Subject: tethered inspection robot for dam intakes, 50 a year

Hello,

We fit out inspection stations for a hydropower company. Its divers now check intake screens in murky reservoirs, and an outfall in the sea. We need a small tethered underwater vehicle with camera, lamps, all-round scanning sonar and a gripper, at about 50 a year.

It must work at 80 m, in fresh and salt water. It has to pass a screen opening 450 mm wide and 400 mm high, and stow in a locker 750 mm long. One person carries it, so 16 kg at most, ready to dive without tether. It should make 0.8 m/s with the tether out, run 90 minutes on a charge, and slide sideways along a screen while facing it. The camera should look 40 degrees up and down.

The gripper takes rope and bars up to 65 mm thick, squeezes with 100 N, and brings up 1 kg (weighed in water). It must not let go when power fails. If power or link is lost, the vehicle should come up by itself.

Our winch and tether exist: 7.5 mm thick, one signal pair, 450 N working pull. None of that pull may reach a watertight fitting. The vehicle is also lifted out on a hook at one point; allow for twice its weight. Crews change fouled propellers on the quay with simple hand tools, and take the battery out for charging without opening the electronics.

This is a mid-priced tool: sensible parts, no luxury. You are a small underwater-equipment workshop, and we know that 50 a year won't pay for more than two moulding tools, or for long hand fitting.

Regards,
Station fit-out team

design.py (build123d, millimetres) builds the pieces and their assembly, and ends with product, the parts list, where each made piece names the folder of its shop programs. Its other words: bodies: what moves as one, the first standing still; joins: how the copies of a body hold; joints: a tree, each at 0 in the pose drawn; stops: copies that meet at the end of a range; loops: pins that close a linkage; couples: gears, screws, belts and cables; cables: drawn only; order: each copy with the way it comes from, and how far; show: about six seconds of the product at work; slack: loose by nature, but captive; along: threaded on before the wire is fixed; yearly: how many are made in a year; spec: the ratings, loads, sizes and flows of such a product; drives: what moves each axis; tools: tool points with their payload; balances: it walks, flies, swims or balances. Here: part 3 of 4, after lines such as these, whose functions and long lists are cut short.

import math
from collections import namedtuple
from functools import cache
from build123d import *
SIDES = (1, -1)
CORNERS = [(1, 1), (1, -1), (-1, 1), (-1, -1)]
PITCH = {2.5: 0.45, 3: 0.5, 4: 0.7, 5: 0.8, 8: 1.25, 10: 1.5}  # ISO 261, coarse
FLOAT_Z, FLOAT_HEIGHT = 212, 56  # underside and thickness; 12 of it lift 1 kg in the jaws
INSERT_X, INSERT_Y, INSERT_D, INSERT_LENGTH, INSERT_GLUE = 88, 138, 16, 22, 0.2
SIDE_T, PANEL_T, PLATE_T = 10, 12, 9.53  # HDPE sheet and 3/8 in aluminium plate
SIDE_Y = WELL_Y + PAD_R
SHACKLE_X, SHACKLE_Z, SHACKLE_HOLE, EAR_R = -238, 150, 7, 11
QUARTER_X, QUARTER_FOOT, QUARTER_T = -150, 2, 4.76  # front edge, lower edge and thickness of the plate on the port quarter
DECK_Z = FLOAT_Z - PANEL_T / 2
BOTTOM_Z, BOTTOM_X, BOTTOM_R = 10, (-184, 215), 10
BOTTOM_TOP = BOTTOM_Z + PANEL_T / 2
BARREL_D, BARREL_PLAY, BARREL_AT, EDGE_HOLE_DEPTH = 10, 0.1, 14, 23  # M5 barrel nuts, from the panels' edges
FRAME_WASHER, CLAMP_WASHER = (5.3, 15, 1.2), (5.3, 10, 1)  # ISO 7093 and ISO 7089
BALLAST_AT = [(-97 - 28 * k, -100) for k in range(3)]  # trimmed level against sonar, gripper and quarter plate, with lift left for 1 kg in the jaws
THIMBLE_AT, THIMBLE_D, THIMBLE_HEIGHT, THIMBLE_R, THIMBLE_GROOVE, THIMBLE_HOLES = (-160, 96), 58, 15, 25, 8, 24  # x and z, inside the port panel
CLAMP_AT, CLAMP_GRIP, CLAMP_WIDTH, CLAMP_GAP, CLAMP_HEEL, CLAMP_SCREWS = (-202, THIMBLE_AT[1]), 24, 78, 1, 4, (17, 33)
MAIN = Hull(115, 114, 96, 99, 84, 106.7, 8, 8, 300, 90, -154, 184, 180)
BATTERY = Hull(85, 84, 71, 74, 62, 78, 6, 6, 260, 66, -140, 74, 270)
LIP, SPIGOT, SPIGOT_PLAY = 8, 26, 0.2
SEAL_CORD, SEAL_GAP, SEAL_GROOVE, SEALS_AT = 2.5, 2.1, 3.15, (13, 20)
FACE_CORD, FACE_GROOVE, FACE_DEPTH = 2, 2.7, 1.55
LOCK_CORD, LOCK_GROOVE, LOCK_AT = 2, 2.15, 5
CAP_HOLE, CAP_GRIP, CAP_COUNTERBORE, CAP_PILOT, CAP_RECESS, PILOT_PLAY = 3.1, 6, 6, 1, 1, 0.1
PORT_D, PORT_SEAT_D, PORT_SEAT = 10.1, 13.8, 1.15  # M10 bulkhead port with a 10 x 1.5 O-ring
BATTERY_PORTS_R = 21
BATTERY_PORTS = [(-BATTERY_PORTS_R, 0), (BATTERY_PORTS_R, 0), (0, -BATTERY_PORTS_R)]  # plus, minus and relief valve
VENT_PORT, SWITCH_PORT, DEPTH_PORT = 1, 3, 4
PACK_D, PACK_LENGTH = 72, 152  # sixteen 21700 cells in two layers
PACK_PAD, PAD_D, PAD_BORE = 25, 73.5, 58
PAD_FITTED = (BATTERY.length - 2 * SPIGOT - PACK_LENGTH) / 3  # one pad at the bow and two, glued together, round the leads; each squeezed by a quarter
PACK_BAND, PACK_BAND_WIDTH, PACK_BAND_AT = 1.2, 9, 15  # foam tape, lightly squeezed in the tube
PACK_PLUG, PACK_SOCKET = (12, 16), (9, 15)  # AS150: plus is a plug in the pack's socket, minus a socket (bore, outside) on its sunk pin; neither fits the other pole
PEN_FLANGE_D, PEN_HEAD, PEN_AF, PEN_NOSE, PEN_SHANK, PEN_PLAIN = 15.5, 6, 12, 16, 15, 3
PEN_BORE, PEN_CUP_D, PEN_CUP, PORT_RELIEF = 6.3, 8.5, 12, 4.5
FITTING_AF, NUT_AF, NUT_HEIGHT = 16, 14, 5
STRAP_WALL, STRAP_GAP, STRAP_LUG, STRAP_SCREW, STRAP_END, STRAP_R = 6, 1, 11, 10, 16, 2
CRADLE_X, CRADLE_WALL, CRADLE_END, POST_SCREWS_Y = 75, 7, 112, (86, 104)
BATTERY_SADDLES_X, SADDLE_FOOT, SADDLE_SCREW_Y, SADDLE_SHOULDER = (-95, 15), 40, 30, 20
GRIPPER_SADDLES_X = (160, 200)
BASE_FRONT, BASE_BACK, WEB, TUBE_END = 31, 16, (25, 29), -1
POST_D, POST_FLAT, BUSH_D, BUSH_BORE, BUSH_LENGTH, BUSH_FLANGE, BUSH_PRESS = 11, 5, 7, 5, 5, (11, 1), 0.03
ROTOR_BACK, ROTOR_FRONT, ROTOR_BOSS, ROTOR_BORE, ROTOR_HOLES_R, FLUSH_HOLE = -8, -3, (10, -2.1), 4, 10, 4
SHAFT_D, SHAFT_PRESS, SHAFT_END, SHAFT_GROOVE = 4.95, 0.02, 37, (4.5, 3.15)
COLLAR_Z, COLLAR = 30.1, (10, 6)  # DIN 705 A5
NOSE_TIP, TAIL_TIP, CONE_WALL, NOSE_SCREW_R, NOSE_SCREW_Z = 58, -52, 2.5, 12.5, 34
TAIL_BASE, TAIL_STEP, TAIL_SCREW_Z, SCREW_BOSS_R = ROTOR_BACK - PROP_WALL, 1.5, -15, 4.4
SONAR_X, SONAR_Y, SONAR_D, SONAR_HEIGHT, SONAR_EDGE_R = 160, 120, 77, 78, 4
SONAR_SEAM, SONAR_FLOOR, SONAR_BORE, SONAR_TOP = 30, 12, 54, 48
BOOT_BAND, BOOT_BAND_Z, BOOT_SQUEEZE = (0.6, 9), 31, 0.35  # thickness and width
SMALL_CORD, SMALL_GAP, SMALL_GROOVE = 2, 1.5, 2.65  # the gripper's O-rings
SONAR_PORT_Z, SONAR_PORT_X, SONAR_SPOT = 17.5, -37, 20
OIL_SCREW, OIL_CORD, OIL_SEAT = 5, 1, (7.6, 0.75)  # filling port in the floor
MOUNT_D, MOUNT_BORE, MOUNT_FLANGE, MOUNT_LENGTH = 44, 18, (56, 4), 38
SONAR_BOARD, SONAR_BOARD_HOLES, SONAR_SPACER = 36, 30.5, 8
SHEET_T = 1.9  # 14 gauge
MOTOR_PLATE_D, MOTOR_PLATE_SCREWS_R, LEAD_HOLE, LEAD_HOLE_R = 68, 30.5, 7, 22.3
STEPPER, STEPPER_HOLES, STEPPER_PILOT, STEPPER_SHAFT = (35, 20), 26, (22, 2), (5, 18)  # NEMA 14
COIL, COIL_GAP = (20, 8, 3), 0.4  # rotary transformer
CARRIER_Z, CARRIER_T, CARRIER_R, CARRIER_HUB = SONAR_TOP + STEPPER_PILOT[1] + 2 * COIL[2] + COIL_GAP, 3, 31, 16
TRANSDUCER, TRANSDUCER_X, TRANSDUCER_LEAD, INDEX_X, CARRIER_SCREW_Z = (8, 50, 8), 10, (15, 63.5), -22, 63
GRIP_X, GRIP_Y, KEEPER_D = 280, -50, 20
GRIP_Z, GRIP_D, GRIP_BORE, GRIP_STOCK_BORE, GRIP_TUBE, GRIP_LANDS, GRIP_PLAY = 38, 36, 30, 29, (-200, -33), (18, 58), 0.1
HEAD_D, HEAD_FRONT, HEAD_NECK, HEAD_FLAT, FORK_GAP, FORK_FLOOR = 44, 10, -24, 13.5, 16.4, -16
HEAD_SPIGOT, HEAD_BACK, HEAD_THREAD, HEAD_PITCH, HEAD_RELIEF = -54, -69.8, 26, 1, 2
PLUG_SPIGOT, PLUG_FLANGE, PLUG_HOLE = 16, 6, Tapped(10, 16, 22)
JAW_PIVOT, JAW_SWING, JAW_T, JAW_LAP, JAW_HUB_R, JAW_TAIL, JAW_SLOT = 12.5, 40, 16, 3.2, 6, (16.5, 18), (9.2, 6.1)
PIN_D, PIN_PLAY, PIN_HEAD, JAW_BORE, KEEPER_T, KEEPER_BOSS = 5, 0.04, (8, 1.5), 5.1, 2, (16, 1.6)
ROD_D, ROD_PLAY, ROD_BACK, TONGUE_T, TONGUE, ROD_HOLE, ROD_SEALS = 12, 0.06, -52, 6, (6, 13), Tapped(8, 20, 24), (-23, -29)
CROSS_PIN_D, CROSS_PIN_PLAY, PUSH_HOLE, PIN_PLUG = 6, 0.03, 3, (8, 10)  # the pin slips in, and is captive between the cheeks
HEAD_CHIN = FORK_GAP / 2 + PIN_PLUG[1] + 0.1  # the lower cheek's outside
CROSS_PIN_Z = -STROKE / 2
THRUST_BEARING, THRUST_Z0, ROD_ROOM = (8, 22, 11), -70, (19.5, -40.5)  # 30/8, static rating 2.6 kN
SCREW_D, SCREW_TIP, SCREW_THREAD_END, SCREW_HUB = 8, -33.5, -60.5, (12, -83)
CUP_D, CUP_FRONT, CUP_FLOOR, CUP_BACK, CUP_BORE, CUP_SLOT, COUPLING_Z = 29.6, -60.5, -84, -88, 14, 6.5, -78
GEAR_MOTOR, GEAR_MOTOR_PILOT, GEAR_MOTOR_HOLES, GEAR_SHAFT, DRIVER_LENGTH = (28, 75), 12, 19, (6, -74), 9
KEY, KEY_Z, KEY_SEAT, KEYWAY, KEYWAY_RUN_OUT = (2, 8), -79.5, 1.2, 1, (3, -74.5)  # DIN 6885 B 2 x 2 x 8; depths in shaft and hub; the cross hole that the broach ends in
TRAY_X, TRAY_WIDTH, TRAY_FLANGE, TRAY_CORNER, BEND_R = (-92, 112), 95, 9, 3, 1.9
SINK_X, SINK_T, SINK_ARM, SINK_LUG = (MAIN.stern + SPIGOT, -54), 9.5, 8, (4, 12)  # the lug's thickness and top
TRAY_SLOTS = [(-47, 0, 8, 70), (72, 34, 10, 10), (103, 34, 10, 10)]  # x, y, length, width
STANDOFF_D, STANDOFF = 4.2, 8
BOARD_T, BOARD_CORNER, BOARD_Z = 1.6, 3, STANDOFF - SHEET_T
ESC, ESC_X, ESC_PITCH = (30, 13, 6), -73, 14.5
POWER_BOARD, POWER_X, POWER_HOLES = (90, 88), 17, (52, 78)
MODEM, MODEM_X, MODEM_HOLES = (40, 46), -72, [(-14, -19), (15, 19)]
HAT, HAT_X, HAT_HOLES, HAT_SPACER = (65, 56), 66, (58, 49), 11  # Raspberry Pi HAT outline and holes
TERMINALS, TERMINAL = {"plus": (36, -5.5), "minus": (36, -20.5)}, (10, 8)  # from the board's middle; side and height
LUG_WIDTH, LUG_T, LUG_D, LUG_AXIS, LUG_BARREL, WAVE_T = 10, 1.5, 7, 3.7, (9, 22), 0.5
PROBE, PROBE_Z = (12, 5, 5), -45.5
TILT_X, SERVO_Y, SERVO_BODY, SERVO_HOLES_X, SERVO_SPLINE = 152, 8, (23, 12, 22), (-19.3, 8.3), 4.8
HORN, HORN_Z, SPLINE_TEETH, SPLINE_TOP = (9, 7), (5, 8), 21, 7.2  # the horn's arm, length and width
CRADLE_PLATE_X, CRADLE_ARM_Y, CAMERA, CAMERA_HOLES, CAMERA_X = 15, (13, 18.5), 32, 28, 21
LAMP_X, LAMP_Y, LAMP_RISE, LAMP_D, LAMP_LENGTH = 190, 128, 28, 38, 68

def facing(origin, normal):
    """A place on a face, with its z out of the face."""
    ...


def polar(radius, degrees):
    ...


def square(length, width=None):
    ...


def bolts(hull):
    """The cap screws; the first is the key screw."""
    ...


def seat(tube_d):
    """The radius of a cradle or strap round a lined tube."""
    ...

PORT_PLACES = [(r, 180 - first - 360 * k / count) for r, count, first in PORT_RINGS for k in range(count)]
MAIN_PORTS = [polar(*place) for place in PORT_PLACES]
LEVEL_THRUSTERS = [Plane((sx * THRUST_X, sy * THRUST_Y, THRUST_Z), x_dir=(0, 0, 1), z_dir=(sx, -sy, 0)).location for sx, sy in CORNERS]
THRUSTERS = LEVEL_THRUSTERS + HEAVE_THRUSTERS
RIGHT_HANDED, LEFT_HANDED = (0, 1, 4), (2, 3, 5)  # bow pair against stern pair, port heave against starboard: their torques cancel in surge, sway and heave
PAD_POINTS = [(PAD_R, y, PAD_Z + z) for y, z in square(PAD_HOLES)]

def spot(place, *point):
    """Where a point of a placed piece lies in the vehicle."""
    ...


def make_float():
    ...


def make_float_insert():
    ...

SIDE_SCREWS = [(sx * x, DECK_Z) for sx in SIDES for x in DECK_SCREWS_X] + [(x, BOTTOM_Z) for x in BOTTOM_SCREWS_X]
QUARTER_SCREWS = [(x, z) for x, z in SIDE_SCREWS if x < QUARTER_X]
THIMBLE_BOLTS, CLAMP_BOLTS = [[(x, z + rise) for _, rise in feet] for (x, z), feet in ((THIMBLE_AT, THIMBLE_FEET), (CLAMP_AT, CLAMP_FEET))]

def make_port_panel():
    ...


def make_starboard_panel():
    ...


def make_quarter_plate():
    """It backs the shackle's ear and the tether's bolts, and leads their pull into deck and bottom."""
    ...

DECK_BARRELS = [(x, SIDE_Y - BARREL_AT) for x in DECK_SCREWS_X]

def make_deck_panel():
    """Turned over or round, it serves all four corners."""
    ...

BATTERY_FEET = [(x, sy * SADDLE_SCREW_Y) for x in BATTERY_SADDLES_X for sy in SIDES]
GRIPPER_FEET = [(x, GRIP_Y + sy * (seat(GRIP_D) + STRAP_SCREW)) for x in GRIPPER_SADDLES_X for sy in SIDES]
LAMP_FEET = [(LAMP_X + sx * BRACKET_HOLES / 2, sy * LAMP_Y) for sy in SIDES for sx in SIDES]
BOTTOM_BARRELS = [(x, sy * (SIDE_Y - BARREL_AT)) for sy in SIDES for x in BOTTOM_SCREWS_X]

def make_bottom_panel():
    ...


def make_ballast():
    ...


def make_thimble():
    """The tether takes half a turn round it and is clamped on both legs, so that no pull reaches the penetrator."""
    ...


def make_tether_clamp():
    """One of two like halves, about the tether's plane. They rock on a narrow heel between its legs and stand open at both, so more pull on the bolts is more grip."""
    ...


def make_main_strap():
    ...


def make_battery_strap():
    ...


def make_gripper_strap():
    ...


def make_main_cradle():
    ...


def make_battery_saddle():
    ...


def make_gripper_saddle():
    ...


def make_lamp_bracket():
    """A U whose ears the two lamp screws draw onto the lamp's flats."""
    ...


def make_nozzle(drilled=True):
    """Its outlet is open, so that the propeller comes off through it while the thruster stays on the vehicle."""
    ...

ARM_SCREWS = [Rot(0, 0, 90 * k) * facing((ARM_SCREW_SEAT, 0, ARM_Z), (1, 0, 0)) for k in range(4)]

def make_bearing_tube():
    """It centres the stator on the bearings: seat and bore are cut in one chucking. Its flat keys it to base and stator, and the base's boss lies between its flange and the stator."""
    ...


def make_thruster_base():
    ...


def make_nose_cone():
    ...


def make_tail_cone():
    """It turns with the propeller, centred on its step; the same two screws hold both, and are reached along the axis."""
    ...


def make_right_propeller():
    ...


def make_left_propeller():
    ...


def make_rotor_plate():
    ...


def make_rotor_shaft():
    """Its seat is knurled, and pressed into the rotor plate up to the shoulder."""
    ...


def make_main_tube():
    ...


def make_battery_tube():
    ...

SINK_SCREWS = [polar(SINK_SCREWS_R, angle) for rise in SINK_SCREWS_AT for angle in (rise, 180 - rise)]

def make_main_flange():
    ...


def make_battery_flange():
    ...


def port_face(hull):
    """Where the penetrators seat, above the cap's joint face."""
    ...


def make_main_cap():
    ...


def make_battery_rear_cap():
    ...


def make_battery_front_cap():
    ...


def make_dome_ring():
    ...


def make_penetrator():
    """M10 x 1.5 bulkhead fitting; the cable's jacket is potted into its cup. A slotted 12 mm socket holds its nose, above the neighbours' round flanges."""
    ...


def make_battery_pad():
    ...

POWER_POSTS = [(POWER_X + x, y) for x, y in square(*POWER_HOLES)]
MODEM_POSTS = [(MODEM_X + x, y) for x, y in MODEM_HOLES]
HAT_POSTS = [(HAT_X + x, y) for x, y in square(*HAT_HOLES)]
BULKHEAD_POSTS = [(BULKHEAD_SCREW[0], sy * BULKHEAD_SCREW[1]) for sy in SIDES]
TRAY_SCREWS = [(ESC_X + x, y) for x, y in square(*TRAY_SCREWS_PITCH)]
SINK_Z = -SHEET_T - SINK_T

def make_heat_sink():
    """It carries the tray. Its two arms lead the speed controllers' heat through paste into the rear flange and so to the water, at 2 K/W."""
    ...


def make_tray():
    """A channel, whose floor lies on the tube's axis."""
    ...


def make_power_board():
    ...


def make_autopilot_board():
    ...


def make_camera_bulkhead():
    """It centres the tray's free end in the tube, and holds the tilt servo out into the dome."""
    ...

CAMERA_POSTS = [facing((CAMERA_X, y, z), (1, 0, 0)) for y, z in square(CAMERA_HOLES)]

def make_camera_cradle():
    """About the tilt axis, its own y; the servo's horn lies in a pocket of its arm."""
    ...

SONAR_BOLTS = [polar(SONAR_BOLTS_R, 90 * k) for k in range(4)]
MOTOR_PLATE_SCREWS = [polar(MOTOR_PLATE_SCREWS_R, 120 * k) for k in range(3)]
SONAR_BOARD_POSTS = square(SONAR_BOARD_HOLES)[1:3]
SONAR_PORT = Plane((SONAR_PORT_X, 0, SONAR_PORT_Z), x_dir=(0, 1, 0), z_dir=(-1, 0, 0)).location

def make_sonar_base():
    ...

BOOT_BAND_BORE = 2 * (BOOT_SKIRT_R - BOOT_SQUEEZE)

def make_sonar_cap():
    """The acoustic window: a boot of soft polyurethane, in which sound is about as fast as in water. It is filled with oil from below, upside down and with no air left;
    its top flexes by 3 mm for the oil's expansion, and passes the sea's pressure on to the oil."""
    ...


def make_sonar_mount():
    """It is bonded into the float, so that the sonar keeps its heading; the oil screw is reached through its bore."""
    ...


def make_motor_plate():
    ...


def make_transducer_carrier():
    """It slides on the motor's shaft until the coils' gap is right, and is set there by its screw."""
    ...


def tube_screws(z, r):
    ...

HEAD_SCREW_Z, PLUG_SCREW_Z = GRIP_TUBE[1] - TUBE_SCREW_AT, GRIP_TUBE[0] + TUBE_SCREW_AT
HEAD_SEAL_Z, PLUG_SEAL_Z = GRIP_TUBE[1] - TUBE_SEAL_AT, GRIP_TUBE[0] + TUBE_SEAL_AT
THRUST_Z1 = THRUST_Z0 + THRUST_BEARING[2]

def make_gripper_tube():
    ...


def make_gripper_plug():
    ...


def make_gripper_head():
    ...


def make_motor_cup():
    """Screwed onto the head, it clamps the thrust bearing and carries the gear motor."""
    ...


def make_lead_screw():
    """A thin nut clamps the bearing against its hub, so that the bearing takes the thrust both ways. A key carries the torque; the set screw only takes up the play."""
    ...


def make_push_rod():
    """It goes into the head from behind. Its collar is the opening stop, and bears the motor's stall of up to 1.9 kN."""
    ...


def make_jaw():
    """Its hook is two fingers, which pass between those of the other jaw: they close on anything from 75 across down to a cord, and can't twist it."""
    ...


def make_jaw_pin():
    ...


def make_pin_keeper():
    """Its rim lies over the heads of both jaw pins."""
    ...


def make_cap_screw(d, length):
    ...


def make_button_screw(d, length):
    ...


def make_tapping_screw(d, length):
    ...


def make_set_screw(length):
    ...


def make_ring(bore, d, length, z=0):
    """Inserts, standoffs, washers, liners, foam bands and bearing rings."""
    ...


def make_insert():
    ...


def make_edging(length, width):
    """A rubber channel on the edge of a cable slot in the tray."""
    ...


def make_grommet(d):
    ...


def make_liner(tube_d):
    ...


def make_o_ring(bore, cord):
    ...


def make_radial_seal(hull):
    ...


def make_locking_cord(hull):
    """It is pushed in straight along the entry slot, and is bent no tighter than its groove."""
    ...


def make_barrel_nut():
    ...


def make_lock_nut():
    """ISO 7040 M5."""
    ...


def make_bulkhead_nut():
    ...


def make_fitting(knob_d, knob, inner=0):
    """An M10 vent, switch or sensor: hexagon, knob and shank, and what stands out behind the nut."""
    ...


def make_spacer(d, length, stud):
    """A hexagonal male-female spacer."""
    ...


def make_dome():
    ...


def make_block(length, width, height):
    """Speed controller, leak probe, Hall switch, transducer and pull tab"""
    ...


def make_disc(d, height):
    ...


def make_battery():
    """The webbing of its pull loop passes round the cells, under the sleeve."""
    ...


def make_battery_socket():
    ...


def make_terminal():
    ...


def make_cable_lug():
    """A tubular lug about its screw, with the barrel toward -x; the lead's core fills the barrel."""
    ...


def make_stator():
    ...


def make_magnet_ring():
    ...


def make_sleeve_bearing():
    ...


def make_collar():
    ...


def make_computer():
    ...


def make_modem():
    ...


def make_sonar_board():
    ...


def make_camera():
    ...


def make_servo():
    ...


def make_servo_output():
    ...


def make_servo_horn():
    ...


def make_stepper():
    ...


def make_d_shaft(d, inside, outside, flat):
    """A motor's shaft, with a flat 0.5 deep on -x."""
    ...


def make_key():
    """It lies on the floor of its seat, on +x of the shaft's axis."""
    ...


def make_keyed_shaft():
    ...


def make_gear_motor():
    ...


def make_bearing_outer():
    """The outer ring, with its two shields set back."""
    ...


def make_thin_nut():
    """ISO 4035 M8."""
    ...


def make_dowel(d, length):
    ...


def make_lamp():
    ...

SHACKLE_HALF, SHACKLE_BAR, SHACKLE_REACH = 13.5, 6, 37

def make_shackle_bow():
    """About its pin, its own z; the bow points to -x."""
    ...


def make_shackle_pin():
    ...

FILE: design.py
# ---------------------------------------------------------------- where things lie

def along_x(x, y, z, way=1):
    """A place whose z points forward (or aft) and whose y points up."""
    return Plane((x, y, z), x_dir=(0, way, 0), z_dir=(way, 0, 0)).location


def stern(hull):
    return along_x(hull.stern, 0, hull.z, -1)


def bow(hull):
    return along_x(hull.stern + hull.length, 0, hull.z)


def cord_places(hull):
    return [along_x(hull.stern + x, 0, hull.z) * Rot(0, 0, hull.entry) for x in (LOCK_AT, hull.length - LOCK_AT)]


def on_side(x, z, out, sy=1):
    """A place on a side panel, so far out from its inner face; its z points outboard and its x forward."""
    return Plane((x, sy * (SIDE_Y + out), z), x_dir=(1, 0, 0), z_dir=(0, sy, 0)).location


def up(z):
    return Pos(0, 0, z)


def under(x, y, z):
    return facing((x, y, z), (0, 0, -1))


FLIP = Rot(180, 0, 0)
TRAY = up(MAIN.z)
SONAR = Pos(SONAR_X, SONAR_Y, FLOAT_Z + FLOAT_HEIGHT)
GRIPPER = along_x(GRIP_X, GRIP_Y, GRIP_Z)
TILT = TRAY * Pos(TILT_X, 0, 0)
SERVO = TILT * Plane((0, SERVO_Y, 0), x_dir=(1, 0, 0), z_dir=(0, 1, 0)).location
QUARTER_FACE = SIDE_T + QUARTER_T
SHACKLE = on_side(SHACKLE_X, SHACKLE_Z, QUARTER_FACE / 2) * FLIP
FRAME_SCREWS = [on_side(x, z, SIDE_T, sy) for sy in SIDES for x, z in SIDE_SCREWS if sy < 0 or x > QUARTER_X]
DECKS = [up(DECK_Z) * Plane((0, 0, 0), x_dir=(sx, 0, 0), z_dir=(0, 0, sx * sy)).location for sx, sy in CORNERS]
LAMPS = [along_x(LAMP_X, sy * LAMP_Y, BOTTOM_TOP + LAMP_RISE) for sy in SIDES]
MAIN_PORTS_AT = [stern(MAIN) * Location((*polar(r, angle), LIP + port_face(MAIN)), angle + 30) for r, angle in PORT_PLACES]
BATTERY_PORTS_AT = [stern(BATTERY) * Pos(*p, LIP + port_face(BATTERY)) for p in BATTERY_PORTS]
CABLE_PORTS = [k for k in range(len(MAIN_PORTS)) if k not in (VENT_PORT, SWITCH_PORT, DEPTH_PORT)]
PLUG_PORT = GRIPPER * under(0, 0, GRIP_TUBE[0] - PLUG_FLANGE)
HULL_ENDS = [(hull, end) for hull in (MAIN, BATTERY) for end in (stern(hull) * Rot(0, 0, 180), bow(hull))]  # x to port, at the key notch
CRADLES = [along_x(sx * CRADLE_X, 0, MAIN.z) for sx in SIDES]
BATTERY_SADDLES = [along_x(x, 0, BATTERY.z) for x in BATTERY_SADDLES_X]
GRIPPER_SADDLES = [along_x(x, GRIP_Y, GRIP_Z) for x in GRIPPER_SADDLES_X]
STRAPS = [(place, d) for places, d in ((CRADLES, MAIN.tube_d), (BATTERY_SADDLES, BATTERY.tube_d), (GRIPPER_SADDLES, GRIP_D)) for place in places]
UNDERSIDE = BOTTOM_Z - PANEL_T / 2
ESC_Y = [(2.5 - k) * ESC_PITCH for k in range(6)]
HAT_Z = BOARD_Z + BOARD_T + HAT_SPACER
LUGS = [TRAY * Pos(POWER_X + x, y, -STANDOFF - BOARD_T - TERMINAL[1]) * FLIP for x, y in TERMINALS.values()]
PACK_X = BATTERY.stern + SPIGOT + 2 * PAD_FITTED

if __name__ == "__main__":
    assembly = Compound(children=[
        Location((0, 0, FLOAT_Z)) * make_float(),  # Float-1
        *[Pos(sx * INSERT_X, sy * INSERT_Y, FLOAT_Z) * make_float_insert() for sx, sy in CORNERS],  # Float insert
        *[under(sx * INSERT_X, sy * INSERT_Y, FLOAT_Z - PANEL_T) * make_button_screw(5, 25) for sx, sy in CORNERS],  # Float screw
        Location((0, SIDE_Y + SIDE_T, 0), (90, 0, 0)) * make_port_panel(),  # Port panel-1
        Location((0, -SIDE_Y, 0), (90, 0, 0)) * make_starboard_panel(),  # Starboard panel-1
        Location((0, SIDE_Y + QUARTER_FACE, 0), (90, 0, 0)) * make_quarter_plate(),  # Quarter plate-1
        *[at * make_ring(*FRAME_WASHER) for at in FRAME_SCREWS],  # Frame washer
        *[at * up(FRAME_WASHER[2]) * make_button_screw(5, 30) for at in FRAME_SCREWS],  # Frame screw
        *[on_side(*p, QUARTER_FACE) * make_button_screw(5, 35) for p in QUARTER_SCREWS],  # Quarter screw
        *[at * make_barrel_nut() for at in [place * Pos(*p) for place in DECKS for p in DECK_BARRELS] + [Pos(*p, BOTTOM_Z) for p in BOTTOM_BARRELS]],  # Barrel nut
        *[place * make_deck_panel() for place in DECKS],  # Deck panel
        *[Pos(sx * CRADLE_X, sy * y, FLOAT_Z) * make_button_screw(4, 25) for sx, sy in CORNERS for y in POST_SCREWS_Y],  # Deck screw
        Location((0, 0, BOTTOM_Z)) * make_bottom_panel(),  # Bottom panel-1
        *[Pos(*p, BOTTOM_TOP) * FLIP * make_ballast() for p in BALLAST_AT],  # Ballast
        *[under(*p, UNDERSIDE) * make_button_screw(5, 25) for p in BALLAST_AT],  # Ballast screw
        on_side(*THIMBLE_AT, 0) * FLIP * make_thimble(),  # Thimble-1
        *[on_side(*p, QUARTER_FACE) * make_button_screw(5, 30) for p in THIMBLE_BOLTS],  # Thimble screw
        *[on_side(*CLAMP_AT, -THIMBLE_HEIGHT / 2) * Rot(turn, 0, 0) * make_tether_clamp() for turn in (180, 0)],  # Tether clamp
        *[on_side(*p, QUARTER_FACE) * make_button_screw(5, 40) for p in CLAMP_BOLTS],  # Clamp screw
        *[on_side(*p, -THIMBLE_HEIGHT) * FLIP * make_ring(*CLAMP_WASHER) for p in CLAMP_BOLTS],  # Clamp washer
        *[on_side(*p, -THIMBLE_HEIGHT - CLAMP_WASHER[2]) * FLIP * make_lock_nut() for p in CLAMP_BOLTS],  # Clamp nut
        SHACKLE * make_shackle_bow(),  # Shackle-1
        SHACKLE * make_shackle_pin(),  # Shackle pin-1

        *[place * make_main_cradle() for place in CRADLES],  # Main cradle
        *[place * make_main_strap() for place in CRADLES],  # Main strap
        *[place * make_liner(MAIN.tube_d) for place in CRADLES],  # Main liner
        *[place * make_battery_saddle() for place in BATTERY_SADDLES],  # Battery saddle
        *[place * make_battery_strap() for place in BATTERY_SADDLES],  # Battery strap
        *[place * make_liner(BATTERY.tube_d) for place in BATTERY_SADDLES],  # Battery liner
        *[under(*p, UNDERSIDE) * make_button_screw(5, 25) for p in BATTERY_FEET],  # Battery saddle screw
        *[place * make_gripper_saddle() for place in GRIPPER_SADDLES],  # Gripper saddle
        *[place * make_gripper_strap() for place in GRIPPER_SADDLES],  # Gripper strap
        *[place * make_liner(GRIP_D) for place in GRIPPER_SADDLES],  # Gripper liner
        *[under(*p, UNDERSIDE) * make_button_screw(4, 20) for p in GRIPPER_FEET],  # Gripper saddle screw
        *[place * facing((sx * (seat(d) + STRAP_SCREW), STRAP_LUG, 0), (0, 1, 0)) * make_cap_screw(4, 20) for place, d in STRAPS for sx in SIDES],  # Strap screw

        *[Pos(LAMP_X, sy * LAMP_Y, BOTTOM_TOP) * make_lamp_bracket() for sy in SIDES],  # Lamp bracket
        *[Pos(*p, BOTTOM_TOP + SHEET_T) * make_button_screw(4, 12) for p in LAMP_FEET],  # Bracket screw
        *[place * make_lamp() for place in LAMPS],  # Lamp
        *[place * at * make_button_screw(4, 8) for place in LAMPS for at in tube_screws(0, LAMP_D / 2 + SHEET_T)],  # Lamp screw

        *[t * make_nozzle() for t in THRUSTERS],  # Nozzle
        *[t * facing(p, (1, 0, 0)) * make_insert() for t in THRUSTERS for p in PAD_POINTS],  # Pad insert
        *[t * facing(p, (1, 0, 0)) * up(PANEL_T if t in LEVEL_THRUSTERS else SIDE_T) * make_button_screw(3, 16) for t in THRUSTERS for p in PAD_POINTS],  # Pad screw
        *[t * make_thruster_base() for t in THRUSTERS],  # Thruster base
        *[t * make_bearing_tube() for t in THRUSTERS],  # Bearing tube
        *[t * at * make_tapping_screw(2.9, 9.5) for t in THRUSTERS for at in ARM_SCREWS],  # Arm screw
        *[t * at * make_sleeve_bearing() for t in THRUSTERS for at in (up(WEB[1]), under(0, 0, TUBE_END))],  # Sleeve bearing
        *[t * make_stator() for t in THRUSTERS],  # Stator
        *[t * make_magnet_ring() for t in THRUSTERS],  # Magnet ring
        *[t * make_rotor_plate() for t in THRUSTERS],  # Rotor plate
        *[t * make_rotor_shaft() for t in THRUSTERS],  # Rotor shaft
        *[t * up(COLLAR_Z) * make_collar() for t in THRUSTERS],  # Collar

        *[t * facing((SHAFT_GROOVE[0] / 2 + 3, 0, COLLAR_Z + COLLAR[1] / 2), (1, 0, 0)) * make_set_screw(3) for t in THRUSTERS],  # Collar screw
        *[THRUSTERS[k] * make_right_propeller() for k in RIGHT_HANDED],  # Right propeller
        *[THRUSTERS[k] * make_left_propeller() for k in LEFT_HANDED],  # Left propeller
        *[t * under(sx * ROTOR_HOLES_R, 0, TAIL_SCREW_Z) * make_button_screw(3, 12) for t in THRUSTERS for sx in SIDES],  # Propeller screw
        *[t * make_nose_cone() for t in THRUSTERS],  # Nose cone
        *[t * Pos(0, sy * NOSE_SCREW_R, NOSE_SCREW_Z) * make_tapping_screw(2.9, 13) for t in THRUSTERS for sy in SIDES],  # Nose screw
        *[t * make_tail_cone() for t in THRUSTERS],  # Tail cone

        along_x(MAIN.stern, 0, MAIN.z) * make_main_tube(),  # Main tube-1
        *[end(MAIN) * make_main_flange() for end in (stern, bow)],  # Main flange
        *[end(MAIN) * up(-z) * make_radial_seal(MAIN) for end in (stern, bow) for z in SEALS_AT],  # Main radial seal
        *[end(MAIN) * up(LIP - FACE_DEPTH / 2) * make_o_ring(MAIN.face_ring, FACE_CORD) for end in (stern, bow)],  # Main face seal
        *[at * make_locking_cord(MAIN) for at in cord_places(MAIN)],  # Main locking cord
        stern(MAIN) * up(LIP) * make_main_cap(),  # Main cap-1
        bow(MAIN) * up(LIP) * make_dome(),  # Dome-1
        bow(MAIN) * up(LIP) * make_dome_ring(),  # Dome ring-1
        along_x(BATTERY.stern, 0, BATTERY.z) * make_battery_tube(),  # Battery tube-1
        *[end(BATTERY) * make_battery_flange() for end in (stern, bow)],  # Battery flange
        *[end(BATTERY) * up(-z) * make_radial_seal(BATTERY) for end in (stern, bow) for z in SEALS_AT],  # Battery radial seal
        *[end(BATTERY) * up(LIP - FACE_DEPTH / 2) * make_o_ring(BATTERY.face_ring, FACE_CORD) for end in (stern, bow)],  # Battery face seal
        *[at * make_locking_cord(BATTERY) for at in cord_places(BATTERY)],  # Battery locking cord
        stern(BATTERY) * up(LIP) * make_battery_rear_cap(),  # Battery rear cap-1
        bow(BATTERY) * up(LIP) * make_battery_front_cap(),  # Battery front cap-1
        *[end * Pos(*p, LIP + CAP_GRIP) * make_cap_screw(3, 12) for hull, end in HULL_ENDS for p in bolts(hull)[1:]],  # Cap screw
        *[end * Pos(*bolts(hull)[0], LIP + CAP_GRIP) * make_cap_screw(3, 16) for hull, end in HULL_ENDS],  # Key screw
        along_x(PACK_X, 0, BATTERY.z) * make_battery(),  # Battery-1
        along_x(PACK_X - PACK_PLUG[1] / 2, BATTERY_PORTS_R, BATTERY.z) * make_disc(*PACK_PLUG),  # Battery plug-1
        along_x(PACK_X - PACK_PLUG[1] / 2, -BATTERY_PORTS_R, BATTERY.z) * make_battery_socket(),  # Battery socket-1
        *[along_x(PACK_X + x, 0, BATTERY.z) * make_ring(PACK_D, PACK_D + 2 * PACK_BAND, PACK_BAND_WIDTH) for x in (PACK_BAND_AT, PACK_LENGTH - PACK_BAND_AT - PACK_BAND_WIDTH)],  # Battery band
        *[along_x(x - PACK_PAD / 2, 0, BATTERY.z) * make_battery_pad() for x in (PACK_X - 1.5 * PAD_FITTED, PACK_X + PACK_LENGTH + PAD_FITTED / 2, PACK_X - PAD_FITTED / 2)],  # Battery pad
        *[at * make_penetrator() for at in [MAIN_PORTS_AT[k] for k in CABLE_PORTS] + BATTERY_PORTS_AT[:2] + [PLUG_PORT]],  # Penetrator
        MAIN_PORTS_AT[VENT_PORT] * make_fitting(15, 18),  # Vent-1
        MAIN_PORTS_AT[SWITCH_PORT] * make_fitting(18, 22, 8),  # Main switch-1
        MAIN_PORTS_AT[DEPTH_PORT] * make_fitting(15, 17, 3),  # Depth sensor-1
        BATTERY_PORTS_AT[2] * make_fitting(15, 18),  # Battery vent-1
        *[at * up(-PORT_SEAT / 2) * make_o_ring(10, 1.5) for at in MAIN_PORTS_AT + BATTERY_PORTS_AT + [PLUG_PORT, SONAR * SONAR_PORT]],  # Port seal
        *[stern(hull) * under(*p, LIP - CAP_PILOT) * make_bulkhead_nut() for hull, ports in ((MAIN, MAIN_PORTS), (BATTERY, BATTERY_PORTS)) for p in ports],  # Bulkhead nut

        TRAY * make_heat_sink(),  # Heat sink-1
        *[TRAY * facing((SINK_X[0] + SINK_LUG[0], *p), (1, 0, 0)) * make_cap_screw(3, 10) for p in SINK_SCREWS],  # Heat sink screw
        TRAY * make_tray(),  # Tray-1
        TRAY * Pos(*TRAY_SLOTS[0][:2]) * make_edging(*TRAY_SLOTS[0][2:]),  # Slot edging-1
        *[TRAY * Pos(x, y) * make_edging(*size) for x, y, *size in TRAY_SLOTS[1:]],  # Grommet
        *[TRAY * Pos(*p) * make_cap_screw(3, 8) for p in TRAY_SCREWS],  # Tray screw
        *[TRAY * at * make_ring(3, STANDOFF_D, STANDOFF) for at in [under(*p, 0) for p in POWER_POSTS] + [Pos(*p, -SHEET_T) for p in MODEM_POSTS]],  # Standoff
        *[TRAY * Pos(*p, -SHEET_T) * make_ring(2.5, STANDOFF_D, STANDOFF) for p in HAT_POSTS],  # Computer standoff
        *[TRAY * Pos(ESC_X, y, SINK_Z) * FLIP * make_block(*ESC) for y in ESC_Y],  # Speed controller
        TRAY * Pos(POWER_X, 0, -STANDOFF) * FLIP * make_power_board(),  # Power board-1
        *[at * up(-TERMINAL[1]) * make_terminal() for at in LUGS],  # Power terminal
        *[at * make_cable_lug() for at in LUGS],  # Cable lug
        *[at * up(LUG_T) * make_ring(*CLAMP_WASHER[:2], WAVE_T) for at in LUGS],  # Terminal washer
        *[at * up(LUG_T + WAVE_T) * make_button_screw(5, 8) for at in LUGS],  # Terminal screw
        TRAY * Pos(MODEM_X, 0, BOARD_Z) * make_modem(),  # Tether modem-1
        *[TRAY * at * up(BOARD_T) * make_cap_screw(3, 6) for at in [under(*p, -STANDOFF) for p in POWER_POSTS] + [Pos(*p, BOARD_Z) for p in MODEM_POSTS]],  # Board screw
        TRAY * Pos(HAT_X, 0, BOARD_Z) * make_computer(),  # Computer-1
        *[TRAY * Pos(*p, BOARD_Z + BOARD_T) * make_spacer(2.5, HAT_SPACER, 6) for p in HAT_POSTS],  # Autopilot spacer
        TRAY * Pos(HAT_X, 0, HAT_Z) * make_autopilot_board(),  # Autopilot board-1
        *[TRAY * Pos(*p, HAT_Z + BOARD_T) * make_cap_screw(2.5, 6) for p in HAT_POSTS],  # Autopilot screw
        TRAY * make_camera_bulkhead(),  # Camera bulkhead-1
        *[TRAY * under(*p, -SHEET_T) * make_tapping_screw(2.9, 9.5) for p in BULKHEAD_POSTS],  # Bulkhead screw
        TRAY * along_x(SINK_X[0], 0, PROBE_Z) * make_block(*PROBE),  # Leak probe-1
        TRAY * along_x(TRAY_X[1], 0, PROBE_Z, -1) * make_block(*PROBE),  # Leak probe-2
        SERVO * make_servo(),  # Tilt servo-1
        SERVO * make_servo_output(),  # Tilt servo output-1
        SERVO * make_servo_horn(),  # Servo horn-1
        *[SERVO * Pos(x, 0, -5) * make_tapping_screw(2.2, 6.5) for x in SERVO_HOLES_X],  # Servo screw
        TILT * make_camera_cradle(),  # Camera cradle-1
        TILT * facing((0, CRADLE_ARM_Y[1], 0), (0, 1, 0)) * make_cap_screw(2.5, 8),  # Horn screw-1
        TILT * along_x(CAMERA_X, 0, 0) * make_camera(),  # Camera-1
        *[TILT * at * up(BOARD_T) * make_tapping_screw(2.2, 6.5) for at in CAMERA_POSTS],  # Camera screw

        SONAR * make_sonar_base(),  # Sonar base-1
        SONAR * make_sonar_cap(),  # Sonar cap-1
        SONAR * make_ring(BOOT_BAND_BORE, BOOT_BAND_BORE + 2 * BOOT_BAND[0], BOOT_BAND[1], BOOT_BAND_Z),  # Sonar band-1
        SONAR * SONAR_PORT * make_penetrator(),  # Sonar penetrator-1
        SONAR * up(OIL_SEAT[1] / 2) * make_o_ring(OIL_SCREW, OIL_CORD),  # Oil seal-1
        SONAR * under(0, 0, 0) * make_button_screw(OIL_SCREW, 10),  # Oil screw-1
        SONAR * make_sonar_mount(),  # Sonar mount-1
        *[SONAR * under(*p, -MOUNT_LENGTH) * make_cap_screw(3, 45) for p in SONAR_BOLTS],  # Sonar bolt
        *[SONAR * Pos(*p, SONAR_FLOOR) * make_spacer(3, SONAR_SPACER, 6) for p in SONAR_BOARD_POSTS],  # Sonar spacer
        SONAR * up(SONAR_FLOOR + SONAR_SPACER) * make_sonar_board(),  # Sonar board-1
        *[SONAR * Pos(*p, SONAR_FLOOR + SONAR_SPACER + BOARD_T) * make_cap_screw(3, 6) for p in SONAR_BOARD_POSTS],  # Sonar board screw
        SONAR * up(SONAR_TOP) * make_motor_plate(),  # Motor plate-1
        *[SONAR * Pos(0, sy * LEAD_HOLE_R, SONAR_TOP) * make_grommet(LEAD_HOLE) for sy in SIDES],  # Sonar grommet
        *[SONAR * Pos(*p, SONAR_TOP + SHEET_T) * make_cap_screw(3, 8) for p in MOTOR_PLATE_SCREWS],  # Motor plate screw
        SONAR * up(SONAR_TOP) * make_stepper(),  # Sonar motor-1
        SONAR * up(SONAR_TOP) * make_d_shaft(STEPPER_SHAFT[0], 18, STEPPER_SHAFT[1], 12),  # Sonar motor shaft-1
        *[SONAR * Pos(*p, SONAR_TOP + SHEET_T) * make_cap_screw(3, 6) for p in square(STEPPER_HOLES)],  # Sonar motor screw
        SONAR * up(SONAR_TOP + STEPPER_PILOT[1]) * make_ring(COIL[1], COIL[0], COIL[2]),  # Fixed coil-1
        SONAR * up(CARRIER_Z - COIL[2]) * make_ring(COIL[1], COIL[0], COIL[2]),  # Turning coil-1
        SONAR * Pos(INDEX_X, 0, SONAR_TOP + SHEET_T) * make_block(6, 8, 5),  # Index sensor-1
        SONAR * make_transducer_carrier(),  # Transducer carrier-1
        SONAR * facing((0.4 - CARRIER_HUB / 2, 0, CARRIER_SCREW_Z), (-1, 0, 0)) * make_insert(),  # Carrier insert-1
        SONAR * facing((0.5 - STEPPER_SHAFT[0] / 2 - 6, 0, CARRIER_SCREW_Z), (-1, 0, 0)) * make_set_screw(6),  # Carrier screw-1
        SONAR * Pos(TRANSDUCER_X + TRANSDUCER[0] / 2, 0, CARRIER_Z + CARRIER_T) * make_block(*TRANSDUCER),  # Transducer-1
        SONAR * Pos(INDEX_X, 0, CARRIER_Z) * make_disc(3, 2),  # Index magnet-1

        GRIPPER * make_gripper_tube(),  # Gripper tube-1
        GRIPPER * make_gripper_plug(),  # Gripper plug-1
        GRIPPER * make_gripper_head(),  # Gripper head-1
        *[GRIPPER * up(z) * make_o_ring(GRIP_BORE - 2 * SMALL_GAP, SMALL_CORD) for z in (HEAD_SEAL_Z, PLUG_SEAL_Z)],  # Gripper seal
        *[GRIPPER * at * make_button_screw(3, 8) for z in (HEAD_SCREW_Z, PLUG_SCREW_Z) for at in tube_screws(z, GRIP_D / 2)],  # Gripper tube screw
        *[GRIPPER * up(z) * make_o_ring(ROD_D, SMALL_CORD) for z in ROD_SEALS],  # Rod seal
        GRIPPER * make_motor_cup(),  # Motor cup-1
        GRIPPER * up(CUP_BACK) * make_gear_motor(),  # Gripper motor-1
        GRIPPER * up(CUP_BACK) * make_keyed_shaft(),  # Gripper motor shaft-1
        GRIPPER * up(KEY_Z) * make_key(),  # Shaft key-1
        *[GRIPPER * Pos(sx * GEAR_MOTOR_HOLES / 2, 0, CUP_FLOOR) * make_cap_screw(3, 8) for sx in SIDES],  # Gripper motor screw
        GRIPPER * under(0, 0, CUP_BACK - GEAR_MOTOR[1]) * make_disc(GEAR_MOTOR[0] - 3, DRIVER_LENGTH),  # Gripper driver-1
        GRIPPER * make_lead_screw(),  # Lead screw-1
        GRIPPER * facing((0, GEAR_SHAFT[0] / 2 + 3, COUPLING_Z), (0, 1, 0)) * make_set_screw(3),  # Coupling screw-1
        GRIPPER * up(THRUST_Z0) * make_bearing_outer(),  # Thrust bearing outer-1
        GRIPPER * up(THRUST_Z0) * make_ring(THRUST_BEARING[0], 12.5, THRUST_BEARING[2]),  # Thrust bearing inner-1
        GRIPPER * up(THRUST_Z1) * make_thin_nut(),  # Lead screw nut-1
        GRIPPER * make_push_rod(),  # Push rod-1
        GRIPPER * facing((0, -JAW_T / 2, CROSS_PIN_Z), (0, 1, 0)) * make_dowel(CROSS_PIN_D, JAW_T),  # Cross pin-1
        GRIPPER * facing((0, -HEAD_CHIN, CROSS_PIN_Z), (0, -1, 0)) * make_button_screw(*PIN_PLUG),  # Cross pin screw-1
        *[Location((GRIP_X, GRIP_Y + sy * JAW_PIVOT, GRIP_Z), (90 - 90 * sy, 0, 0)) * make_jaw() for sy in SIDES],  # Jaw
        *[Pos(GRIP_X, GRIP_Y + sy * JAW_PIVOT, GRIP_Z + HEAD_FLAT) * make_jaw_pin() for sy in SIDES],  # Jaw pin
        Location((GRIP_X, GRIP_Y, GRIP_Z + HEAD_FLAT)) * make_pin_keeper(),  # Pin keeper-1
        Location((GRIP_X, GRIP_Y, GRIP_Z + HEAD_FLAT + KEEPER_BOSS[1] + KEEPER_T)) * make_button_screw(4, 8),  # Keeper screw-1
    ])


# ---------------------------------------------------------------- the product

def copies(piece, count, first=1):
    return [f"{piece}-{first + k}" for k in range(count)]


def share(piece, k, count):
    """The copies that belong to the k-th of several like units."""
    return copies(piece, count, k * count + 1)


def way(place, *direction):
    return spot(place, *direction) - place.position


def put(names, direction=None, travel=40):
    names = [names] if isinstance(names, str) else names
    return {"put": names, "from": direction, "travel": travel} if direction is not None else {"put": names}


def group(name, *steps):
    return {"group": name, "steps": list(steps)}


def thread(d, pitch, start, end, male=False):
    return {"male": male, "d": d, "pitch": pitch, "from": start, "to": end}


def made(folder, material, finish, **more):
    return {"folder": folder, "material": material, "finish": finish, **more}


def bought(name, finish, grams=None, material=None, **more):
    return {"bought": name, "finish": finish, **({"grams": grams} if grams else {}), **({"material": material} if material else {}), **more}


def a4(name):
    return bought(name, "stainless steel", material=STAINLESS)


def o_ring(bore, cord):
    return bought(f"ORING {bore:g}x{cord:g}", "black rubber", material="rubber NBR")


FORE, AFT, PORT, STARBOARD, UP, DOWN = (1, 0, 0), (-1, 0, 0), (0, 1, 0), (0, -1, 0), (0, 0, 1), (0, 0, -1)
ALUMINIUM, STAINLESS, ACETAL, BLACK, ANODISED = "aluminium 6061-T6", "stainless steel 316", "acetal (POM)", "black plastic", "black anodised aluminium"
PORT_THREAD = [thread(10, 1.5, (0, 0, -PEN_PLAIN), (0, 0, -PEN_SHANK), True)]
THRUSTER_MOTOR = "brushless outrunner motor 2812, flooded, epoxy-dipped, 14.8 V 300 W 20 A"
SERVO_UNIT = "micro servo 5 V 0.25 N m, metal gears, potentiometer"
STEPPER_UNIT = "stepper motor NEMA 14 x 20, 0.9 degree, 12 V 0.5 A, 0.07 N m"
GEAR_MOTOR_UNIT = "planetary gear motor 28 mm, 19:1, 12 V 25 W, 260 rpm, 0.6 N m, 6 mm keyed shaft"
BEARING_UNIT = "double-row angular-contact ball bearing 30/8-2Z, 8 x 22 x 11"
SHACKLE_UNIT = "wide D shackle 6 mm with screw pin, 316"

pieces = {
    "Float": made("float", "foam", "#b6e2d2 paint"),  # rigid closed-cell polyurethane of 0.25 g/cm3, sealed with epoxy under the paint
    "Float insert": made("float_insert", STAINLESS, "stainless steel"),
    "Port panel": made("port_panel", "HDPE", BLACK),
    "Starboard panel": made("starboard_panel", "HDPE", BLACK),
    "Quarter plate": made("quarter_plate", ALUMINIUM, ANODISED),
    "Deck panel": made("deck_panel", "HDPE", BLACK),
    "Bottom panel": made("bottom_panel", "HDPE", BLACK),
    "Ballast": made("ballast", STAINLESS, "stainless steel"),
    "Thimble": made("thimble", ACETAL, BLACK),
    "Tether clamp": made("tether_clamp", "PA12", BLACK),
    "Main cradle": made("main_cradle", ALUMINIUM, ANODISED),
    "Main strap": made("main_strap", ALUMINIUM, ANODISED),
    "Battery saddle": made("battery_saddle", ALUMINIUM, ANODISED),
    "Battery strap": made("battery_strap", ALUMINIUM, ANODISED),
    "Gripper saddle": made("gripper_saddle", ALUMINIUM, ANODISED),
    "Gripper strap": made("gripper_strap", ALUMINIUM, ANODISED),
    "Lamp bracket": made("lamp_bracket", "aluminium 5052-H32", ANODISED),
    "Nozzle": made("nozzle", "PC", BLACK),
    "Thruster base": made("thruster_base", "PA12", BLACK),
    "Bearing tube": made("bearing_tube", ALUMINIUM, ANODISED),
    "Nose cone": made("nose_cone", "PA12", BLACK),
    "Tail cone": made("tail_cone", "PA12", BLACK),
    "Right propeller": made("right_propeller", "PA12", BLACK),
    "Left propeller": made("left_propeller", "PA12", BLACK),
    "Rotor plate": made("rotor_plate", ALUMINIUM, ANODISED),
    "Rotor shaft": made("rotor_shaft", STAINLESS, "stainless steel"),
    "Main tube": made("main_tube", "acrylic", "clear"),
    "Battery tube": made("battery_tube", "acrylic", "clear"),
    "Main flange": made("main_flange", ALUMINIUM, ANODISED),
    "Battery flange": made("battery_flange", ALUMINIUM, ANODISED),
    "Main cap": made("main_cap", ALUMINIUM, ANODISED),
    "Battery rear cap": made("battery_rear_cap", ALUMINIUM, ANODISED),
    "Battery front cap": made("battery_front_cap", ALUMINIUM, ANODISED),
    "Dome ring": made("dome_ring", ALUMINIUM, ANODISED),
    "Penetrator": made("penetrator", ALUMINIUM, ANODISED, threads=PORT_THREAD),
    "Sonar penetrator": made("penetrator", ALUMINIUM, "#d8343c anodised aluminium", threads=PORT_THREAD),
    "Battery pad": made("battery_pad", "foam", "dark grey foam"),
    "Heat sink": made("heat_sink", ALUMINIUM, "aluminium"),
    "Tray": made("tray", "aluminium 5052-H32", "aluminium"),
    "Power board": made("power_board", "FR4", "green plastic"),
    "Autopilot board": made("autopilot_board", "FR4", "green plastic"),
    "Camera bulkhead": made("camera_bulkhead", "PA12", BLACK),
    "Camera cradle": made("camera_cradle", "PA12", BLACK),
    "Sonar base": made("sonar_base", ALUMINIUM, ANODISED, threads=[thread(10, 1.5, (SONAR_PORT_X + PORT_RELIEF, 0, SONAR_PORT_Z), (-SONAR_BORE / 2, 0, SONAR_PORT_Z))]),
    "Sonar cap": made("sonar_cap", "TPU", "#26242a plastic"),  # a polyether grade of 85 Shore A
    "Sonar mount": made("sonar_mount", "PVC", "dark grey plastic"),
    "Motor plate": made("motor_plate", "aluminium 5052-H32", "aluminium"),
    "Transducer carrier": made("transducer_carrier", "PA12", BLACK),
    "Gripper tube": made("gripper_tube", ALUMINIUM, ANODISED),
    "Gripper plug": made("gripper_plug", ALUMINIUM, ANODISED, threads=[thread(10, 1.5, (0, 0, GRIP_TUBE[0] - PLUG_FLANGE + PORT_RELIEF), (0, 0, GRIP_TUBE[0] - PLUG_FLANGE + PLUG_HOLE.thread))]),
    "Gripper head": made("gripper_head", ALUMINIUM, ANODISED, threads=[thread(HEAD_THREAD, HEAD_PITCH, (0, 0, HEAD_BACK), (0, 0, HEAD_SPIGOT - HEAD_RELIEF), True)]),
    "Motor cup": made("motor_cup", ALUMINIUM, "aluminium", threads=[thread(HEAD_THREAD, HEAD_PITCH, (0, 0, CUP_FRONT), (0, 0, THRUST_Z0 + HEAD_RELIEF))]),
    "Lead screw": made("lead_screw", "phosphor bronze", "bronze", threads=[thread(SCREW_D, PITCH[SCREW_D], (0, 0, SCREW_TIP), (0, 0, SCREW_THREAD_END), True)]),
    "Push rod": made("push_rod", STAINLESS, "stainless steel", threads=[thread(SCREW_D, PITCH[SCREW_D], (0, 0, ROD_BACK), (0, 0, ROD_BACK + ROD_HOLE.thread))]),
    "Jaw": made("jaw", ALUMINIUM, ANODISED),
    "Jaw pin": made("jaw_pin", "stainless steel 2205", "stainless steel"),  # duplex, for the motor's stall
    "Pin keeper": made("pin_keeper", ALUMINIUM, "#6f9be8 anodised aluminium"),

    # Thread locker cracks acrylic and polycarbonate: screws in the two tubes, their caps and the nozzles take none, and have a dry nylon patch.
    **{name: a4("ISO7380 M5x25") for name in ("Float screw", "Ballast screw", "Battery saddle screw")},
    **{name: a4("ISO7380 M5x30") for name in ("Frame screw", "Thimble screw")},
    **{name: a4("ISO7380 M4x8") for name in ("Lamp screw", "Keeper screw")},
    "Propeller screw": a4("ISO7380 M3x12"),
    "Gripper tube screw": a4("ISO7380 M3x8"),
    **{name: a4("ISO4762 M3x8") for name in ("Tray screw", "Motor plate screw", "Gripper motor screw")},
    **{name: a4("ISO4762 M3x6") for name in ("Board screw", "Sonar board screw", "Sonar motor screw")},
    **{name: a4("ISO4026 M3x3") for name in ("Collar screw", "Coupling screw")},
    **{name: a4("TAPPING 2.9x9.5") for name in ("Arm screw", "Bulkhead screw")},
    **{name: a4("TAPPING 2.2x6.5") for name in ("Servo screw", "Camera screw")},
    "Quarter screw": a4("ISO7380 M5x35"),
    "Clamp screw": a4("ISO7380 M5x40"),
    "Clamp washer": a4("ISO7089 M5"),
    "Clamp nut": a4("ISO7040 M5"),
    "Frame washer": a4("large washer ISO 7093 M5"),
    "Barrel nut": bought("barrel nut M5, 10 x 12", "stainless steel", material=STAINLESS, threads=[thread(5, PITCH[5], (0, BARREL_D / 2, 0), (0, -BARREL_D / 2, 0))]),
    "Heat sink screw": a4("ISO4762 M3x10"),
    "Autopilot screw": a4("ISO4762 M2.5x6"),
    "Horn screw": a4("ISO4762 M2.5x8"),
    "Bracket screw": a4("ISO7380 M4x12"),
    "Oil screw": a4("ISO7380 M5x10"),
    "Deck screw": a4("ISO7380 M4x25"),
    "Gripper saddle screw": a4("ISO7380 M4x20"),
    "Strap screw": a4("ISO4762 M4x20"),
    "Pad screw": a4("ISO7380 M3x16"),
    "Nose screw": a4("TAPPING 2.9x13"),
    "Cap screw": a4("ISO4762 M3x12"),
    "Key screw": a4("ISO4762 M3x16"),
    "Sonar bolt": a4("ISO4762 M3x45"),
    "Carrier screw": a4("ISO4026 M3x6"),
    "Cross pin": a4("ISO2338 6x16"),
    "Cross pin screw": a4("ISO7380 M8x10"),
    "Shaft key": bought("parallel key DIN 6885 B 2 x 2 x 8", "steel", material="steel C45"),
    "Lead screw nut": a4("ISO4035 M8"),
    "Pad insert": {"bought": "INSERT M3x5"},
    "Carrier insert": {"bought": "INSERT M3x5"},
    "Standoff": {"bought": "STANDOFF M3x8"},
    "Computer standoff": {"bought": "STANDOFF M2.5x8"},
    "Index magnet": {"bought": "MAGNET 3x2"},
    "Thrust bearing outer": bought(BEARING_UNIT, "steel", 14, "bearing steel 100Cr6"),
    "Thrust bearing inner": bought(BEARING_UNIT, "steel", 6, "bearing steel 100Cr6"),
    "Main radial seal": o_ring(MAIN.bore - 2 * SEAL_CORD, SEAL_CORD),
    "Battery radial seal": o_ring(BATTERY.bore - 2 * SEAL_CORD, SEAL_CORD),
    "Main face seal": o_ring(MAIN.face_ring, FACE_CORD),
    "Battery face seal": o_ring(BATTERY.face_ring, FACE_CORD),
    "Port seal": o_ring(10, 1.5),
    "Sonar band": bought("stepless low-profile hose clamp 75 x 9, 316, blackened", "blackened steel", 10, STAINLESS),
    "Oil seal": o_ring(OIL_SCREW, OIL_CORD),
    "Gripper seal": o_ring(GRIP_BORE - 2 * SMALL_GAP, SMALL_CORD),
    "Rod seal": o_ring(ROD_D, SMALL_CORD),
    "Main locking cord": bought("nylon locking cord 2 mm with pull tab", "white plastic", 1, "PA6", flexible=True),
    "Battery locking cord": bought("nylon locking cord 2 mm with pull tab, short", "white plastic", 1, "PA6", flexible=True),
    **{f"{name} liner": bought(f"self-adhesive rubber strip 12 mm, for a {d} tube", "black rubber", material="rubber EPDM") for name, d in (("Main", MAIN.tube_d), ("Battery", BATTERY.tube_d), ("Gripper", GRIP_D))},
    "Slot edging": bought("rubber grommet edging for 2 mm sheet", "black rubber", material="rubber EPDM"),
    "Grommet": bought("square rubber grommet 10 x 10 for 2 mm sheet", "black rubber", material="rubber EPDM"),
    "Sonar grommet": bought("rubber grommet for a 7 mm hole in 2 mm sheet", "black rubber", material="rubber NBR"),
    "Bulkhead nut": bought("bulkhead nut M10 x 1.5, 14 across flats", ANODISED, 1.3, ALUMINIUM, threads=[thread(10, 1.5, (0, 0, 0), (0, 0, NUT_HEIGHT))]),
    "Autopilot spacer": bought("hexagon spacer M2.5 x 11, male-female", "brass", 1.4, "brass C360", threads=[thread(2.5, 0.45, (0, 0, 0), (0, 0, -6), True), thread(2.5, 0.45, (0, 0, HAT_SPACER), (0, 0, HAT_SPACER - 6))]),
    "Sonar spacer": bought("hexagon spacer M3 x 8, male-female", "brass", 1.4, "brass C360", threads=[thread(3, 0.5, (0, 0, 0), (0, 0, -6), True), thread(3, 0.5, (0, 0, SONAR_SPACER), (0, 0, SONAR_SPACER - 6))]),
    "Sleeve bearing": bought("flanged polymer sleeve bearing 5 x 7 x 5", "#d9cf9c plastic", 0.3, ACETAL),
    "Collar": bought("shaft collar DIN 705 A5", "stainless steel", 2.6, STAINLESS, threads=[thread(3, 0.5, (COLLAR[0] / 2, 0, COLLAR[1] / 2), (BUSH_BORE / 2, 0, COLLAR[1] / 2))]),
    "Stator": bought(THRUSTER_MOTOR, "#2f6b4a paint", 42),
    "Magnet ring": bought(THRUSTER_MOTOR, "dark grey paint", 35),
    "Shackle": bought(SHACKLE_UNIT, "polished stainless steel", 35, STAINLESS, threads=[thread(6, 1, (0, 0, 3.5 - SHACKLE_HALF), (0, 0, -3.5 - SHACKLE_HALF))]),
    "Shackle pin": bought(SHACKLE_UNIT, "polished stainless steel", 11, STAINLESS, threads=[thread(6, 1, (0, 0, 3.5 - SHACKLE_HALF), (0, 0, -3.5 - SHACKLE_HALF), True)]),
    "Lamp": bought("subsea LED lamp 1500 lm, 14.8 V 15 W, dimmed by servo pulses", ANODISED, 110, threads=[thread(4, 0.7, (sx * LAMP_D / 2, 0, 0), (sx * (LAMP_D / 2 - 8), 0, 0)) for sx in SIDES]),
    "Dome": bought("optical acrylic dome 4 in, 100 m", "clear", 86, "acrylic"),
    "Vent": bought("vent plug M10 with vacuum test port", "#1f9bdc anodised aluminium", 9, threads=PORT_THREAD),
    "Battery vent": bought("pressure relief valve M10", ANODISED, 9, threads=PORT_THREAD),
    "Main switch": bought("subsea rotary switch M10, 24 V 5 A", "#e8434c anodised aluminium", 14, threads=PORT_THREAD),
    "Depth sensor": bought("depth sensor M10, 30 bar, I2C, 3.3 V", "#1f9bdc anodised aluminium", 10, threads=PORT_THREAD),
    "Battery": bought("lithium-ion battery 14.8 V 18 Ah 266 Wh, with protection board, 80 A slow fuse, thermistor and pull loop", "#2a5fae plastic", 1200),
    "Battery band": bought("self-adhesive foam tape 9 x 1.2", "dark grey foam", material="foam"),
    "Battery plug": bought("AS150 single-pole plug, male, red, anti-spark, 150 A", "#c0281e plastic", 7),
    "Battery socket": bought("AS150 single-pole socket, female, black, 150 A", BLACK, 8),
    "Power terminal": bought("solder-in power terminal M5, 10 x 10, 16 pins, 150 A", "brass", 6, "brass C360", threads=[thread(5, PITCH[5], (0, 0, TERMINAL[1]), (0, 0, 1))]),
    "Cable lug": bought("tubular crimp lug 10 mm2, M5, tinned copper", "zinc steel", 4, "copper"),
    "Terminal washer": a4("DIN137 M5"),
    "Terminal screw": a4("ISO7380 M5x8"),
    "Speed controller": bought("brushless speed controller 14.8 V 30 A", "#28406e plastic", 14),
    "Tether modem": bought("power-line Ethernet modem board 5 V 2 W", "green plastic", 25),
    "Computer": bought("single-board computer Raspberry Pi 4, 5 V 5 W", "green plastic", 46),
    "Leak probe": bought("leak sensor probe", "white plastic", 1),
    "Tilt servo": bought(SERVO_UNIT, "#1d2a5a plastic", 13),
    "Tilt servo output": bought(SERVO_UNIT, "brass", 1, threads=[thread(2.5, 0.45, (0, 0, SPLINE_TOP), (0, 0, SPLINE_TOP - 6))]),
    "Servo horn": bought("single-arm horn for a 21-tooth spline", "white plastic", 0.3, "PA6"),
    "Camera": bought("low-light USB camera module 1080p, 5 V 1 W", BLACK, 17),
    "Sonar board": bought("sonar transceiver and stepper driver board, 14.8 V 5 W, RS-485", "green plastic", 10),
    "Sonar motor": bought(STEPPER_UNIT, "dark grey paint", 100, threads=[thread(3, 0.5, (*p, 0), (*p, -5)) for p in square(STEPPER_HOLES)]),
    "Sonar motor shaft": bought(STEPPER_UNIT, "stainless steel", 5),
    "Fixed coil": bought("rotary transformer half, ferrite 20 mm, primary", "dark grey paint", 4),
    "Turning coil": bought("rotary transformer half, ferrite 20 mm, secondary", "dark grey paint", 4),
    "Index sensor": bought("Hall switch sensor 5 V", BLACK, 1),
    "Transducer": bought("piezo sonar transducer 750 kHz, fan beam 2 x 25 degrees", "#b8742f plastic", 18),

    "Gripper motor": bought(GEAR_MOTOR_UNIT, "steel", 190, threads=[thread(3, 0.5, (sx * GEAR_MOTOR_HOLES / 2, 0, 0), (sx * GEAR_MOTOR_HOLES / 2, 0, -6)) for sx in SIDES]),
    "Gripper motor shaft": bought(GEAR_MOTOR_UNIT, "steel", 5),
    "Gripper driver": bought("potted DC motor driver 14.8 V 6 A, servo pulse input, stall cut-off", BLACK, 8),
}

THRUSTER_NAMES = ["bow port", "bow starboard", "stern port", "stern starboard", "heave port", "heave starboard"]


def propeller_of(k):
    return f"Right propeller-{RIGHT_HANDED.index(k) + 1}" if k in RIGHT_HANDED else f"Left propeller-{LEFT_HANDED.index(k) + 1}"


def thruster_steps(k):
    t, n = THRUSTERS[k], k + 1
    nose, tail = way(t, 0, 0, 1), way(t, 0, 0, -1)
    return group(
        THRUSTER_NAMES[k] + " thruster",
        group(f"rotor {n}", put(f"Rotor plate-{n}"), put(f"Rotor shaft-{n}", nose, 15), put(f"Magnet ring-{n}", nose, 50)),
        group(f"motor {n}", put(f"Thruster base-{n}"), put(f"Bearing tube-{n}", nose, 35), put(f"Stator-{n}", tail, 25), put(f"Sleeve bearing-{2 * n - 1}", nose, 12), put(f"Sleeve bearing-{2 * n}", tail, 12),
              put(f"@rotor {n}", tail, 45), put(f"Collar-{n}", nose, 12), put(f"Collar screw-{n}", way(t, 1, 0, 0), 45), put(f"Nose cone-{n}", nose, 15), put(share("Nose screw", k, 2), nose, 40)),
        put(f"Nozzle-{n}"), put(share("Pad insert", k, 4), way(t, 1, 0, 0), 10), put(f"@motor {n}", nose, 45),
        *[put(name, way(t * at, 0, 0, 1), 16) for name, at in zip(share("Arm screw", k, 4), ARM_SCREWS)])


def propeller_steps(k):
    """On the finished vehicle, as they are changed in the field."""
    tail = way(THRUSTERS[k], 0, 0, -1)
    return [put(propeller_of(k), tail, 40), put(f"Tail cone-{k + 1}", tail, 15), put(share("Propeller screw", k, 2), tail, 45)]


def flange_steps(size, n, outward):
    return [put(f"{size} flange-{n}"), put(share(f"{size} radial seal", n - 1, 2), [-v for v in outward], 30), put(f"{size} face seal-{n}", outward, 10)]


FITTINGS = {VENT_PORT: "Vent-1", SWITCH_PORT: "Main switch-1", DEPTH_PORT: "Depth sensor-1", **dict(zip(CABLE_PORTS, copies("Penetrator", len(CABLE_PORTS))))}
CAP_SCREWS = [copies("Cap screw", 7), copies("Cap screw", 7, 8), copies("Cap screw", 5, 15), copies("Cap screw", 5, 20)]

order = [
    *[thruster_steps(k) for k in range(6)],

    group("battery rear cap", put("Battery rear cap-1"), put(copies("Port seal", 3, 16), AFT, 10), put([*copies("Penetrator", 2, 13), "Battery vent-1"], AFT, 25), put(copies("Bulkhead nut", 3, 16), FORE, 15)),
